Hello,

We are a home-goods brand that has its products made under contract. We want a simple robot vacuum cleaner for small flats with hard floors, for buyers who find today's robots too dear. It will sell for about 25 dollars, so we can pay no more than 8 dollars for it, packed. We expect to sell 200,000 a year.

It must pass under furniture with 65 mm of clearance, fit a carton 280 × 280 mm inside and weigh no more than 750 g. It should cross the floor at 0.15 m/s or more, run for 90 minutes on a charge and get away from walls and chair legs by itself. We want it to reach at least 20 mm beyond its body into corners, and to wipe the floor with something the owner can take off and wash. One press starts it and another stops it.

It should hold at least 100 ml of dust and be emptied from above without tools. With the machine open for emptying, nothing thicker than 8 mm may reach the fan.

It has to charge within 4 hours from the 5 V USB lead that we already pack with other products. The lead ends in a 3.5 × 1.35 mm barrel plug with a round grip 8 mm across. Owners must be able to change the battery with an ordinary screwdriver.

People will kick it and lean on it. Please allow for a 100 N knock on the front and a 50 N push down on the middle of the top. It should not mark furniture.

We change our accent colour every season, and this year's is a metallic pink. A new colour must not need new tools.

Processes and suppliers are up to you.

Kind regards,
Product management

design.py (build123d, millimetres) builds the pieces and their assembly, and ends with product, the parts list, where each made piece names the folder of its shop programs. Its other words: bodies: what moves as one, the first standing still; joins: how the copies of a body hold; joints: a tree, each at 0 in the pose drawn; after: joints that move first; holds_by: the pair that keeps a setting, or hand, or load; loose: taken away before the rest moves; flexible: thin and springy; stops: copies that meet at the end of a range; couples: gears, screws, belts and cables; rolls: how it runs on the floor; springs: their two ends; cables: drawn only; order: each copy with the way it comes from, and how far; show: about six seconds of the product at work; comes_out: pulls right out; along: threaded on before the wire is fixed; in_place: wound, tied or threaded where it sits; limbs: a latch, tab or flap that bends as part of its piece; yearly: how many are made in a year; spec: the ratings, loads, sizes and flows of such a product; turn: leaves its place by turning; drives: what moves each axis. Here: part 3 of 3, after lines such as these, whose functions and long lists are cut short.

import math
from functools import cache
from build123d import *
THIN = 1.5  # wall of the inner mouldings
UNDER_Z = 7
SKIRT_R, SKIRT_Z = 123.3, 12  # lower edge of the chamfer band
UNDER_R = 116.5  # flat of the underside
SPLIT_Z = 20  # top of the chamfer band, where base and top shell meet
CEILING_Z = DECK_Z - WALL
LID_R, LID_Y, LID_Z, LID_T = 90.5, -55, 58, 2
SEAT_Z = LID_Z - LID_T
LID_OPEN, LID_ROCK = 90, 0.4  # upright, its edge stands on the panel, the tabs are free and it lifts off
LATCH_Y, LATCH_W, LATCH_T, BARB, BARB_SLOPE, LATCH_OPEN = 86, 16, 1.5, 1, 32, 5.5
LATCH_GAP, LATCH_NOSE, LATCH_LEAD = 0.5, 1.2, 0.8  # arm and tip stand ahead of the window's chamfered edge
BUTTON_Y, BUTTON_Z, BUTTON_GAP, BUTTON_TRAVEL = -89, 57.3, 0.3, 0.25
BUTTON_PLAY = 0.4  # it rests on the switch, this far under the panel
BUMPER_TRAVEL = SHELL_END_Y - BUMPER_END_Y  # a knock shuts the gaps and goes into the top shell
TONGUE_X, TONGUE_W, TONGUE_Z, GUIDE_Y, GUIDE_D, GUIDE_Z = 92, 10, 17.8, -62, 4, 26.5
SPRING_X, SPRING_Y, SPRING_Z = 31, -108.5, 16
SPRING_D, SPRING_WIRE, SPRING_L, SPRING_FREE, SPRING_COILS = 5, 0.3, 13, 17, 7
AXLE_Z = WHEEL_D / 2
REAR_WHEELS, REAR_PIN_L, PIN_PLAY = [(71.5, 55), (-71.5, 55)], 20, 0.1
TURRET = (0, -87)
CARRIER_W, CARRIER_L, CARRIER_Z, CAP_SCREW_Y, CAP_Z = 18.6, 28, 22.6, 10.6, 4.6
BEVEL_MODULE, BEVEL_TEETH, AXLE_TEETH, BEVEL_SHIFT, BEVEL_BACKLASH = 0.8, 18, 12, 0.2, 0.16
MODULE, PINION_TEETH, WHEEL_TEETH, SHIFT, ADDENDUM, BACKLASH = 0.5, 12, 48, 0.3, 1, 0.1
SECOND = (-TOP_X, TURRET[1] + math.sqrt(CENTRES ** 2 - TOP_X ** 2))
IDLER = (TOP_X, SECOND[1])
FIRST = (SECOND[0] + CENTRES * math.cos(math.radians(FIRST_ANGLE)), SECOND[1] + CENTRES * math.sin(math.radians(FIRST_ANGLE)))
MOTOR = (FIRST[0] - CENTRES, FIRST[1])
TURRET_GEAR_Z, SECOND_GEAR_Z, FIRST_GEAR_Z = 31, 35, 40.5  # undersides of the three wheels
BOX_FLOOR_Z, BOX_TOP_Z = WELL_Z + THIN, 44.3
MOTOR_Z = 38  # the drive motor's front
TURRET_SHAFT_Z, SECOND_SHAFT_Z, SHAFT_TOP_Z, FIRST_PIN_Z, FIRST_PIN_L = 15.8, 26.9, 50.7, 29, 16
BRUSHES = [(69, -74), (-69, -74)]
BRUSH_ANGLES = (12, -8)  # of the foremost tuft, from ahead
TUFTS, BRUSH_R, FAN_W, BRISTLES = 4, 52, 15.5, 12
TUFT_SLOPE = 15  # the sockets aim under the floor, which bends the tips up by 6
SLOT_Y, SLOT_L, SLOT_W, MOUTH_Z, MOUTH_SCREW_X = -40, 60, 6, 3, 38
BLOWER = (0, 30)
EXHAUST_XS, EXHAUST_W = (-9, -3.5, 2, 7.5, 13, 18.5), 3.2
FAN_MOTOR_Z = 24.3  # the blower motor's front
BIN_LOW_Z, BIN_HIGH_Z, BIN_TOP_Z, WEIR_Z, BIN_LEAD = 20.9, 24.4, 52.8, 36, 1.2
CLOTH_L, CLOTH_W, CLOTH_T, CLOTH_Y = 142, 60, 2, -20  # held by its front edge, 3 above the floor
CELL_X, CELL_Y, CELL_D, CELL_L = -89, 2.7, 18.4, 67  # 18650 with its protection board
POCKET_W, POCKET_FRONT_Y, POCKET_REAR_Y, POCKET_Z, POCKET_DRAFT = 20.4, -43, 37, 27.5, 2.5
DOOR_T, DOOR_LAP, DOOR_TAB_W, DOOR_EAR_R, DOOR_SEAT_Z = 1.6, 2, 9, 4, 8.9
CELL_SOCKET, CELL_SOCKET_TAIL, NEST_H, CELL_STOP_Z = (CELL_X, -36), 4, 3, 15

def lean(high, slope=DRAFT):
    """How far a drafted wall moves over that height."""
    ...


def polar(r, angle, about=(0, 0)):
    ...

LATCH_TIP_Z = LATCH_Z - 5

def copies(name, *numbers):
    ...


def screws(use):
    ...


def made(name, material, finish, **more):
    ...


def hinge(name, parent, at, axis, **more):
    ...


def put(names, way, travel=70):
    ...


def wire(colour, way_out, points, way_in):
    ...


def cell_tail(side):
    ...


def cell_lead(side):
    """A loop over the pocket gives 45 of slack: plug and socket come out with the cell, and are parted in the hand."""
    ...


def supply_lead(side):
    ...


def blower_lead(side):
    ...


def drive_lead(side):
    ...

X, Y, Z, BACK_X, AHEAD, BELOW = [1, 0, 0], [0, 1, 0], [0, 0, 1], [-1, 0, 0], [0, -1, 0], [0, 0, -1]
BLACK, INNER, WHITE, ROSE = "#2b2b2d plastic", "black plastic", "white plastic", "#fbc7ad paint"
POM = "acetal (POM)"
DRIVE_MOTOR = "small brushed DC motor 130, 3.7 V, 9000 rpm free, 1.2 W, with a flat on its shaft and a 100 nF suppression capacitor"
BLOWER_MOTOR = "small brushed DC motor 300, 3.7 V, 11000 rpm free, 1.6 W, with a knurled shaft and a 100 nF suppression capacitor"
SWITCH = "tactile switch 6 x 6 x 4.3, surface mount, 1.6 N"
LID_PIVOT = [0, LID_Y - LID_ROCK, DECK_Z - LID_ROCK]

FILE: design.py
STAGE = WHEEL_TEETH / PINION_TEETH
LEFT_TUFTS, RIGHT_TUFTS = (copies("Bristle tuft", *range(first, first + TUFTS)) for first in (1, TUFTS + 1))

product = {
    "name": "Round robot vacuum cleaner",
    "yearly": 200000,
    "pieces": {
        **made("Base", "ABS", BLACK),
        **made("Top shell", "ABS", BLACK),
        **made("Front panel", "ABS", BLACK),
        **made("Button", "ABS", ROSE),
        **made("Lid", "ABS", ROSE),
        **made("Bumper", "ABS", BLACK),
        **made("Bumper spring", "stainless steel 304", "steel"),
        **made("Gearbox housing", "PA6", INNER),
        **made("Gearbox cover", "PA6", INNER),
        **made("Motor pinion", POM, WHITE),
        **made("First gear", "PA6", WHITE),
        **made("Second gear", POM, WHITE),
        **made("Turret gear", "PA6", WHITE),
        **made("Top gear", POM, WHITE),
        **made("Bevel gear", POM, WHITE),
        **made("Axle pinion", "PA6", WHITE),
        **made("Second shaft", "stainless steel 304", "steel"),
        **made("Turret shaft", "stainless steel 304", "steel"),
        **made("Idler shaft", "stainless steel 304", "steel"),
        **made("Drive axle", "stainless steel 304", "steel"),
        **made("Turret carrier", POM, INNER),
        **made("Turret cap", POM, INNER),
        **made("Drive wheel", POM, INNER),
        **made("Rear wheel", POM, INNER),
        **made("Tyre", "rubber NR", "black rubber"),
        **made("Brush spindle", POM, WHITE),
        **made("Brush hub", "PP", INNER),
        **made("Suction mouth", "ABS", "light grey plastic"),
        **made("Scraper", "TPE", "grey rubber"),
        **made("Scraper clamp", "ABS", INNER),
        **made("Motor clamp", "ABS", INNER),
        **made("Impeller", "PP", WHITE),
        **made("Blower cover", "ABS", INNER),
        **made("Motor pad", "foam", "dark grey foam"),
        **made("Mouth seal", "foam", "dark grey foam"),
        **made("Blower seal", "foam", "dark grey foam"),
        **made("Dust box", "PS", "clear"),
        **made("Dust box cover", "PC", "clear"),
        **made("Filter pad", "felt", "white felt"),
        **made("Filter frame", "ABS", WHITE),
        **made("Battery door", "ABS", BLACK),
        **made("Cloth pad", "fabric", "light blue fabric"),  # microfibre
        **made("Control board", "FR4", "green"),
        **made("Charge board", "FR4", "green"),
        "Drive motor": {"bought": DRIVE_MOTOR, "material": "steel", "finish": "zinc steel", "grams": 16.6},
        "Drive motor shaft": {"bought": DRIVE_MOTOR, "material": "steel", "finish": "steel", "grams": 0.3},
        "Blower motor": {"bought": BLOWER_MOTOR, "material": "steel", "finish": "zinc steel", "grams": 21.6},
        "Blower motor shaft": {"bought": BLOWER_MOTOR, "material": "steel", "finish": "steel", "grams": 0.3},
        "Cell": {"bought": "18650 lithium-ion cell 3.7 V 1.5 Ah with protection board, thermistor and lead", "material": "steel", "finish": "blue plastic", "grams": 40},  # the thermistor acts on the pack's own board; two wires leave it
        "Belt": {"bought": "round drive belt 1.5 mm, endless, 160 long, soft rubber NBR 55 Shore A", "material": "rubber NBR", "finish": "black rubber", "grams": 0.35, "flexible": True},  # stretched 7%, it pulls on each pulley with 0.9 N
        "Bristle tuft": {"bought": "tuft of nylon bristles 0.2 x 47", "material": "PA6", "finish": "light grey plastic", "grams": 0.2, "flexible": True},  # its bristles are drawn as one ribbed fan
        "Hook patch": {"bought": "self-adhesive hook tape 25 x 16", "material": "PA6", "finish": WHITE, "grams": 0.2},
        "Switch": {"bought": SWITCH, "material": "PA6", "finish": INNER, "grams": 0.25},
        "Switch stem": {"bought": SWITCH, "material": POM, "finish": "grey plastic", "grams": 0.03},
        "Charging socket": {"bought": "DC power jack 3.5 x 1.35, right angle, 5 V 1 A", "material": "PBT", "finish": INNER, "grams": 0.6},
        "Charge lamp": {"bought": "LED 3 mm red, right-angle leads", "material": "epoxy", "finish": "red plastic", "grams": 0.15},
        "Header": {"bought": "JST PH header B2B-PH-K, 2 ways, 2 A", "material": "PA6", "finish": WHITE, "grams": 0.15},
        "Plug": {"bought": "JST PH plug PHR-2, keyed, 2 A", "material": "PA6", "finish": WHITE, "grams": 0.1},
        "Supply header": {"bought": "JST XH header B2B-XH-A, 2 ways, 3 A", "material": "PA6", "finish": WHITE, "grams": 0.25},
        "Supply plug": {"bought": "JST XH plug XHP-2, keyed, 3 A", "material": "PA6", "finish": WHITE, "grams": 0.2},
        "Cell socket": {"bought": "wire-to-wire socket for a JST XH plug, 2 ways, 3 A", "material": "PA6", "finish": WHITE, "grams": 0.4},
        "Gear pin": {"bought": f"ISO2338 2x{FIRST_PIN_L}"},
        "Wheel pin": {"bought": f"ISO2338 2x{REAR_PIN_L}"},
        "Small screw": {"bought": "TAPPING 2.2x6.5"},
        "Case screw": {"bought": "TAPPING 2.6x8"},
    },
    "bodies": {
        "frame": ["Base-1"],
        "swivel": ["Turret carrier-1", "Turret cap-1", *screws("cap")],
        "drive wheels": ["Drive axle-1", "Axle pinion-1", *copies("Drive wheel", 1, 2), *copies("Tyre", 1, 2)],
        "turret shaft": ["Turret shaft-1", "Turret gear-1", "Bevel gear-1"],
        "second shaft": ["Second shaft-1", "Second gear-1", "Top gear-1"],
        "first gear": ["First gear-1"],
        "drive rotor": ["Drive motor shaft-1", "Motor pinion-1"],
        "idler": ["Idler shaft-1", "Top gear-2"],
        "left brush": ["Brush spindle-1", "Brush hub-1", *LEFT_TUFTS, screws("brush")[0]],
        "right brush": ["Brush spindle-2", "Brush hub-2", *RIGHT_TUFTS, screws("brush")[1]],
        "left rear wheel": ["Rear wheel-1", "Tyre-3"],
        "right rear wheel": ["Rear wheel-2", "Tyre-4"],
        "impeller": ["Impeller-1", "Blower motor shaft-1"],
        "bumper": ["Bumper-1"],
        "button": ["Button-1", "Switch stem-1"],  # the button only rests on the stem
        "lid": ["Lid-1"],
        "dust box": ["Dust box-1", "Dust box cover-1", "Filter pad-1", "Filter frame-1"],
        "cloth": ["Cloth pad-1"],
    },
    "joins": [
        *[[a, b, "press"] for a, b in [
            ("Motor pinion-1", "Drive motor shaft-1"), ("Gear pin-1", "Gearbox housing-1"), ("Second gear-1", "Second shaft-1"), ("Top gear-1", "Second shaft-1"),
            ("Top gear-2", "Idler shaft-1"), ("Turret gear-1", "Turret shaft-1"), ("Bevel gear-1", "Turret shaft-1"), ("Axle pinion-1", "Drive axle-1"),
            ("Drive wheel-1", "Drive axle-1"), ("Drive wheel-2", "Drive axle-1"), ("Impeller-1", "Blower motor shaft-1")]],
        *[[f"Tyre-{n}", hub, "press"] for n, hub in enumerate([*copies("Drive wheel", 1, 2), *copies("Rear wheel", 1, 2)], 1)],  # stretched over the bead
        *[[tuft, f"Brush hub-{side}", "press"] for side, tufts in ((1, LEFT_TUFTS), (2, RIGHT_TUFTS)) for tuft in tufts],  # driven in with a wire anchor
        *[[f"Plug-{n}", f"Header-{n}", "press"] for n in (1, 2)],  # plugged in by hand
        *[[f"Supply plug-{n}", socket, "press"] for n, socket in enumerate([*copies("Supply header", 1, 2, 3), "Cell socket-1"], 1)],  # plugged in by hand
        ["Cell socket-1", "Base-1", "press"],  # pushed into its nest by hand
        ["Dust box cover-1", "Dust box-1", "snap"],
        ["Filter frame-1", "Dust box cover-1", "snap"],
        ["Filter pad-1", "Filter frame-1", "glue"],
        *[[pin, "Base-1", "snap"] for pin in copies("Wheel pin", 1, 2)],
        *[[part, "Control board-1", "solder"] for part in ["Switch-1", "Supply header-1", *copies("Header", 1, 2)]],
        *[[part, "Charge board-1", "solder"] for part in ["Charging socket-1", "Charge lamp-1", *copies("Supply header", 2, 3)]],
        *[[part, "Base-1", "glue"] for part in [*copies("Hook patch", 1, 2), "Motor pad-1"]],
        ["Mouth seal-1", "Suction mouth-1", "glue"],
        ["Blower seal-1", "Blower cover-1", "glue"],
    ],
    "joints": [
        hinge("turret shaft", "frame", (*TURRET, TURRET_GEAR_Z), Z),
        hinge("swivel", "turret shaft", (*TURRET, CARRIER_Z), Z),  # it turns in the housing's journal; its angle is counted from the shaft
        hinge("drive wheels", "swivel", (*TURRET, AXLE_Z), X),
        hinge("second shaft", "frame", (*SECOND, SECOND_GEAR_Z), Z),
        hinge("first gear", "frame", (*FIRST, FIRST_GEAR_Z), Z),
        hinge("drive rotor", "frame", (*MOTOR, MOTOR_Z), Z),
        hinge("idler", "frame", (*IDLER, BOX_TOP_Z), Z),
        hinge("left brush", "frame", (*BRUSHES[0], SPLIT_Z), Z),
        hinge("right brush", "frame", (*BRUSHES[1], SPLIT_Z), Z),
        hinge("left rear wheel", "frame", (*REAR_WHEELS[0], AXLE_Z), X),
        hinge("right rear wheel", "frame", (*REAR_WHEELS[1], AXLE_Z), X),
        hinge("impeller", "frame", (*BLOWER, FAN_MOTOR_Z), Z),
        # the lid rocks on its tabs without a pin, and the pull at the notch bends the latch by its ramp
        hinge("lid", "frame", LID_PIVOT, X, range=[0, LID_OPEN], after={"latch": LATCH_OPEN}, holds_by="hand", lifts_off=True),
        {"name": "bumper", "type": "slide", "on": "frame", "moves": "bumper", "at": [0, GUIDE_Y, TONGUE_Z], "axis": Y, "range": [0, BUMPER_TRAVEL]},
        {"name": "button", "type": "slide", "on": "frame", "moves": "button", "at": [0, BUTTON_Y, CEILING_Z], "axis": BELOW, "range": [-BUTTON_PLAY, BUTTON_TRAVEL], "holds_by": "hand"},  # the switch's own spring returns it
        {"name": "dust box", "type": "slide", "on": "frame", "moves": "dust box", "at": [0, 0, BIN_TOP_Z], "axis": Z, "range": [0, 45], "comes_out": True, "holds_by": "hand", "after": {"latch": LATCH_OPEN, "lid": LID_OPEN}},  # the shut lid holds it on its seals
        {"name": "cloth", "type": "slide", "on": "frame", "moves": "cloth", "at": [0, CLOTH_Y, UNDER_Z], "axis": BELOW, "range": [0, 20], "loose": True},  # it clings to the hook patches and is peeled off
    ],
    "limbs": [{"name": "latch", "of": "Lid-1", "box": [[-LATCH_W, LATCH_Y - 3, LATCH_TIP_Z - 1], [LATCH_W, LATCH_Y + 2, SEAT_Z - 0.5]], "at": [0, LATCH_Y - LATCH_GAP - LATCH_T / 2, SEAT_Z - 0.5], "axis": BACK_X, "range": [0, LATCH_OPEN]}],
    "stops": [
        {"joint": "lid", "at": 0, "between": ["Lid-1", "Top shell-1"]},
        {"joint": "lid", "at": LID_OPEN, "between": ["Lid-1", "Front panel-1"]},  # pushed further, it tips off the panel
        {"joint": "bumper", "at": 0, "between": ["Bumper-1", "Base-1"]},
        {"joint": "bumper", "at": BUMPER_TRAVEL, "between": ["Bumper-1", "Top shell-1"]},
        {"joint": "button", "at": -BUTTON_PLAY, "between": ["Button-1", "Front panel-1"]},
        {"joint": "button", "at": BUTTON_TRAVEL, "between": ["Switch stem-1", "Switch-1"]},
    ],
    "couples": [
        {"follows": "drive wheels", "drive": "swivel", "ratio": BEVEL_TEETH / AXLE_TEETH, "between": ["Axle pinion-1", "Bevel gear-1"]},
        {"follows": "second shaft", "drive": "turret shaft", "ratio": -STAGE, "between": ["Second gear-1", "Turret gear-1"]},
        {"follows": "first gear", "drive": "second shaft", "ratio": -STAGE, "between": ["First gear-1", "Second gear-1"]},
        {"follows": "drive rotor", "drive": "first gear", "ratio": -STAGE, "between": ["Motor pinion-1", "First gear-1"]},
        {"follows": "idler", "drive": "second shaft", "ratio": -1, "between": ["Top gear-2", "Top gear-1"]},
        {"follows": "left brush", "drive": "idler", "between": ["Brush spindle-1", "Top gear-2"], "belt": "Belt-1"},
        {"follows": "right brush", "drive": "second shaft", "between": ["Brush spindle-2", "Top gear-1"], "belt": "Belt-2"},
    ],
    "springs": [{"copy": f"Bumper spring-{n}", "from": ["bumper", [s * SPRING_X, SPRING_Y, SPRING_Z]], "to": ["frame", [s * SPRING_X, SPRING_Y + SPRING_L, SPRING_Z]]} for n, s in ((1, 1), (2, -1))],
    "rolls": {"along": AHEAD, "wheels": [["drive wheels", "Tyre-1", "Tyre-2"], ["left rear wheel", "Tyre-3"], ["right rear wheel", "Tyre-4"]], "driven_by": "drive wheels"},
    "drives": [
        {"joint": "turret shaft", "by": ["Drive motor-1", "Drive motor shaft-1"], "rated": 0.022, "peak": 0.09, "speed": 550},
        {"joint": "impeller", "by": ["Blower motor-1", "Blower motor shaft-1"], "rated": 0.0009, "peak": 0.004, "speed": 54000},
    ],
    # Supply: one 3.7 V cell (3.0 to 4.2 V, fused at 3 A), charged from the 5 V jack at 0.5 A. It gives 0.75 A running, and 2.7 A with both motors stalled.
    #   cell          -> socket in its pocket                                   cell tail, supply plug 4 (3 A)
    #   that socket   -> charge board (charger, fuse)                           cell lead, supply plug 2 (3 A)
    #   charge board  -> control board (3.7 V rail)                             supply lead, supply plugs 3 and 1 (3 A)
    #   blower motor  <- MOSFET Q1 and shunt R6, 0.43 A running, 2 A stalled    blower lead, plug 1 (2 A)
    #   drive motor   <- MOSFET Q2 and shunt R7, 0.32 A running, 0.95 A stalled drive lead, plug 2 (2 A)
    # The button on the control board starts and stops both motors; the controller ramps them up one after the other.
    # It reads both shunts, and stops both motors when the blower takes over 0.9 A for 0.5 s or the drive over 0.65 A for 2 s (a turn at a wall takes 0.5 A).
    # Its firmware is not part of this design. All wires are 24 AWG with thin insulation; none crosses the swivel.
    "cables": [wire(colour, *lead(side)) for lead in (cell_tail, cell_lead, supply_lead, blower_lead, drive_lead) for side, colour in ((1, "red"), (-1, "black"))],
    "order": [
        {"group": "rotor", "steps": [{"put": ["Drive motor-1", "Drive motor shaft-1"]}, put("Motor pinion-1", Z)]},
        {"group": "second", "steps": [{"put": ["Second shaft-1"]}, put("Second gear-1", Z)]},
        {"group": "output", "steps": [{"put": ["Turret shaft-1"]}, put("Turret gear-1", BELOW)]},
        {"group": "gear cover", "steps": [{"put": ["Gearbox cover-1"]}, put("Idler shaft-1", BELOW), put("Top gear-2", Z)]},
        *[{"group": f"wheel {n}", "steps": [{"put": [hub]}, put(f"Tyre-{n}", X)]} for n, hub in enumerate(copies("Drive wheel", 1, 2), 1)],
        {"group": "axle", "steps": [{"put": ["Drive axle-1"]}, put("Axle pinion-1", X), put("@wheel 1", X), put("@wheel 2", BACK_X)]},
        {"group": "drive unit", "steps": [
            {"put": ["Gearbox housing-1"]}, put("Gear pin-1", Z), put("@rotor", Z), put("@output", Z), put("@second", Z), put("First gear-1", Z),
            put("@gear cover", Z), put(screws("cover"), Z), put("Top gear-1", Z),
            put("Turret carrier-1", BELOW), put("Bevel gear-1", BELOW), put("@axle", BELOW), put("Turret cap-1", BELOW), put(screws("cap"), BELOW)]},
        *[{"group": f"rear {n}", "steps": [{"put": [f"Rear wheel-{n}"]}, put(f"Tyre-{n + 2}", X), put(f"Wheel pin-{n}", X)]} for n in (1, 2)],
        *[{"group": f"brush {n}", "steps": [{"put": [f"Brush hub-{n}"]}, *[put(tuft, [*polar(1, angle - 90 + k * 360 / TUFTS), -lean(1, TUFT_SLOPE)], 12) for k, tuft in enumerate(tufts)]]}
          for n, tufts, angle in zip((1, 2), (LEFT_TUFTS, RIGHT_TUFTS), BRUSH_ANGLES)],
        {"group": "charger", "steps": [{"put": ["Charge board-1"]}, put(["Charging socket-1", "Charge lamp-1", *copies("Supply header", 2, 3)], Z)]},
        {"group": "control", "steps": [{"put": ["Control board-1"]}, put(["Switch-1", "Switch stem-1"], Z), put(["Supply header-1", *copies("Header", 1, 2)], BELOW)]},

        {"group": "panel", "steps": [{"put": ["Front panel-1"]}, put("Button-1", BELOW), put("@control", BELOW), put(screws("control"), BELOW)]},
        {"group": "fan", "steps": [{"put": ["Blower motor-1", "Blower motor shaft-1"]}, put("Motor clamp-1", Z), put("Impeller-1", Z)]},
        {"group": "filter", "steps": [{"put": ["Filter frame-1"]}, put("Filter pad-1", BELOW)]},
        {"group": "box cover", "steps": [{"put": ["Dust box cover-1"]}, put("@filter", BELOW)]},
        {"group": "box", "steps": [{"put": ["Dust box-1"]}, put("@box cover", Z)]},
        {"group": "top", "steps": [  # the three plugs hang on the leads from the base, and go in just before the shell is lowered
            {"put": ["Top shell-1"]}, put("@panel", Z), put(screws("panel"), BELOW), put(["Supply plug-1", *copies("Plug", 1, 2)], BELOW), put("Bumper-1", AHEAD, 120)]},
        {"put": ["Base-1"]},
        put("Scraper-1", Z), put("Scraper clamp-1", Z), put("Suction mouth-1", Z), put(screws("scraper") + screws("mouth"), Z), put("Mouth seal-1", Z),
        put("@rear 1", BELOW), put("@rear 2", BELOW),
        put("@drive unit", Z), put(screws("gearbox"), Z),
        put(copies("Brush spindle", 1, 2), Z), put("@brush 1", BELOW), put("@brush 2", BELOW), put(screws("brush"), BELOW),
        {"put": copies("Belt", 1, 2), "in_place": "wound"},  # stretched over their pulleys
        put("Motor pad-1", Z), put("@fan", Z), put(screws("clamp"), BELOW),
        put("Blower cover-1", Z), put(screws("blower"), Z), put("Blower seal-1", Z),
        {"put": ["Cell socket-1"], "path": [[0, 0, -NEST_H - 1], [0, -8, 0], [0, 0, 40]]},  # the finished cell lead goes in through the pocket's window
        put("@charger", Z), put(screws("charge"), Z), put(copies("Supply plug", 2, 3), Z),
        put(copies("Bumper spring", 1, 2), Z),  # squeezed into their open pockets, where they stay
        put("@top", Z), put(screws("case"), BELOW),  # the bumper hangs on the shell by flange and tongues, and is held forward as it comes down
        put("@box", Z), {**put("Lid-1", Z, 30), "turn": {"at": LID_PIVOT, "axis": X, "angle": LID_OPEN}},
        put("Supply plug-4", BELOW), put("Cell-1", BELOW),  # the plug hangs on the cell's own lead, and is mated outside the pocket
        {"put": ["Battery door-1"], "path": [[0, 2, -0.3], [0, 0, -30]], "turn": {"at": [CELL_X, POCKET_FRONT_Y, UNDER_Z + DOOR_T + THIN], "axis": BACK_X, "angle": 5}}, put(screws("door"), BELOW),
        put(copies("Hook patch", 1, 2), BELOW), put("Cloth pad-1", BELOW),
    ],
    "show": [
        {"move": {"button": BUTTON_TRAVEL}, "seconds": 0.2},
        {"move": {"button": 0}, "seconds": 0.2},
        {"move": {"turret shaft": -720, "swivel": 720, "impeller": 5400}, "seconds": 2, "steady": True},
        {"move": {"bumper": BUMPER_TRAVEL, "turret shaft": -736, "swivel": 736, "impeller": 5760}, "seconds": 0.2, "steady": True},
        {"move": {"turret shaft": -916, "bumper": 0, "impeller": 8640}, "seconds": 1, "steady": True},
        {"move": {"latch": LATCH_OPEN}, "seconds": 0.2},
        {"move": {"lid": LID_OPEN}, "seconds": 1},
        {"move": {"dust box": 45}, "seconds": 0.8},
        {"move": {"dust box": 0}, "seconds": 0.6},
        {"move": {"lid": 0}, "seconds": 0.7},
        {"move": {"latch": 0}, "seconds": 0.1},
    ],
    "spec": {
        "size": [None, None, LID_Z], "grams": 600, "volts": 3.7, "watts": 2.8, "run_hours": 1.5,
        "loads": [{"joint": "bumper", "newtons": 100}, {"on": "Lid-1", "newtons": 50, "way": BELOW, "at": [0, 0, LID_Z]}],  # a kick drives the bumper to its stop; a hand leans on the lid
        "flows": [{"of": "air", "in": [0, SLOT_Y, MOUTH_Z + 2], "out": [EXHAUST_XS[2], UNDER_R + 3, SKIRT_Z]}],
    },
}
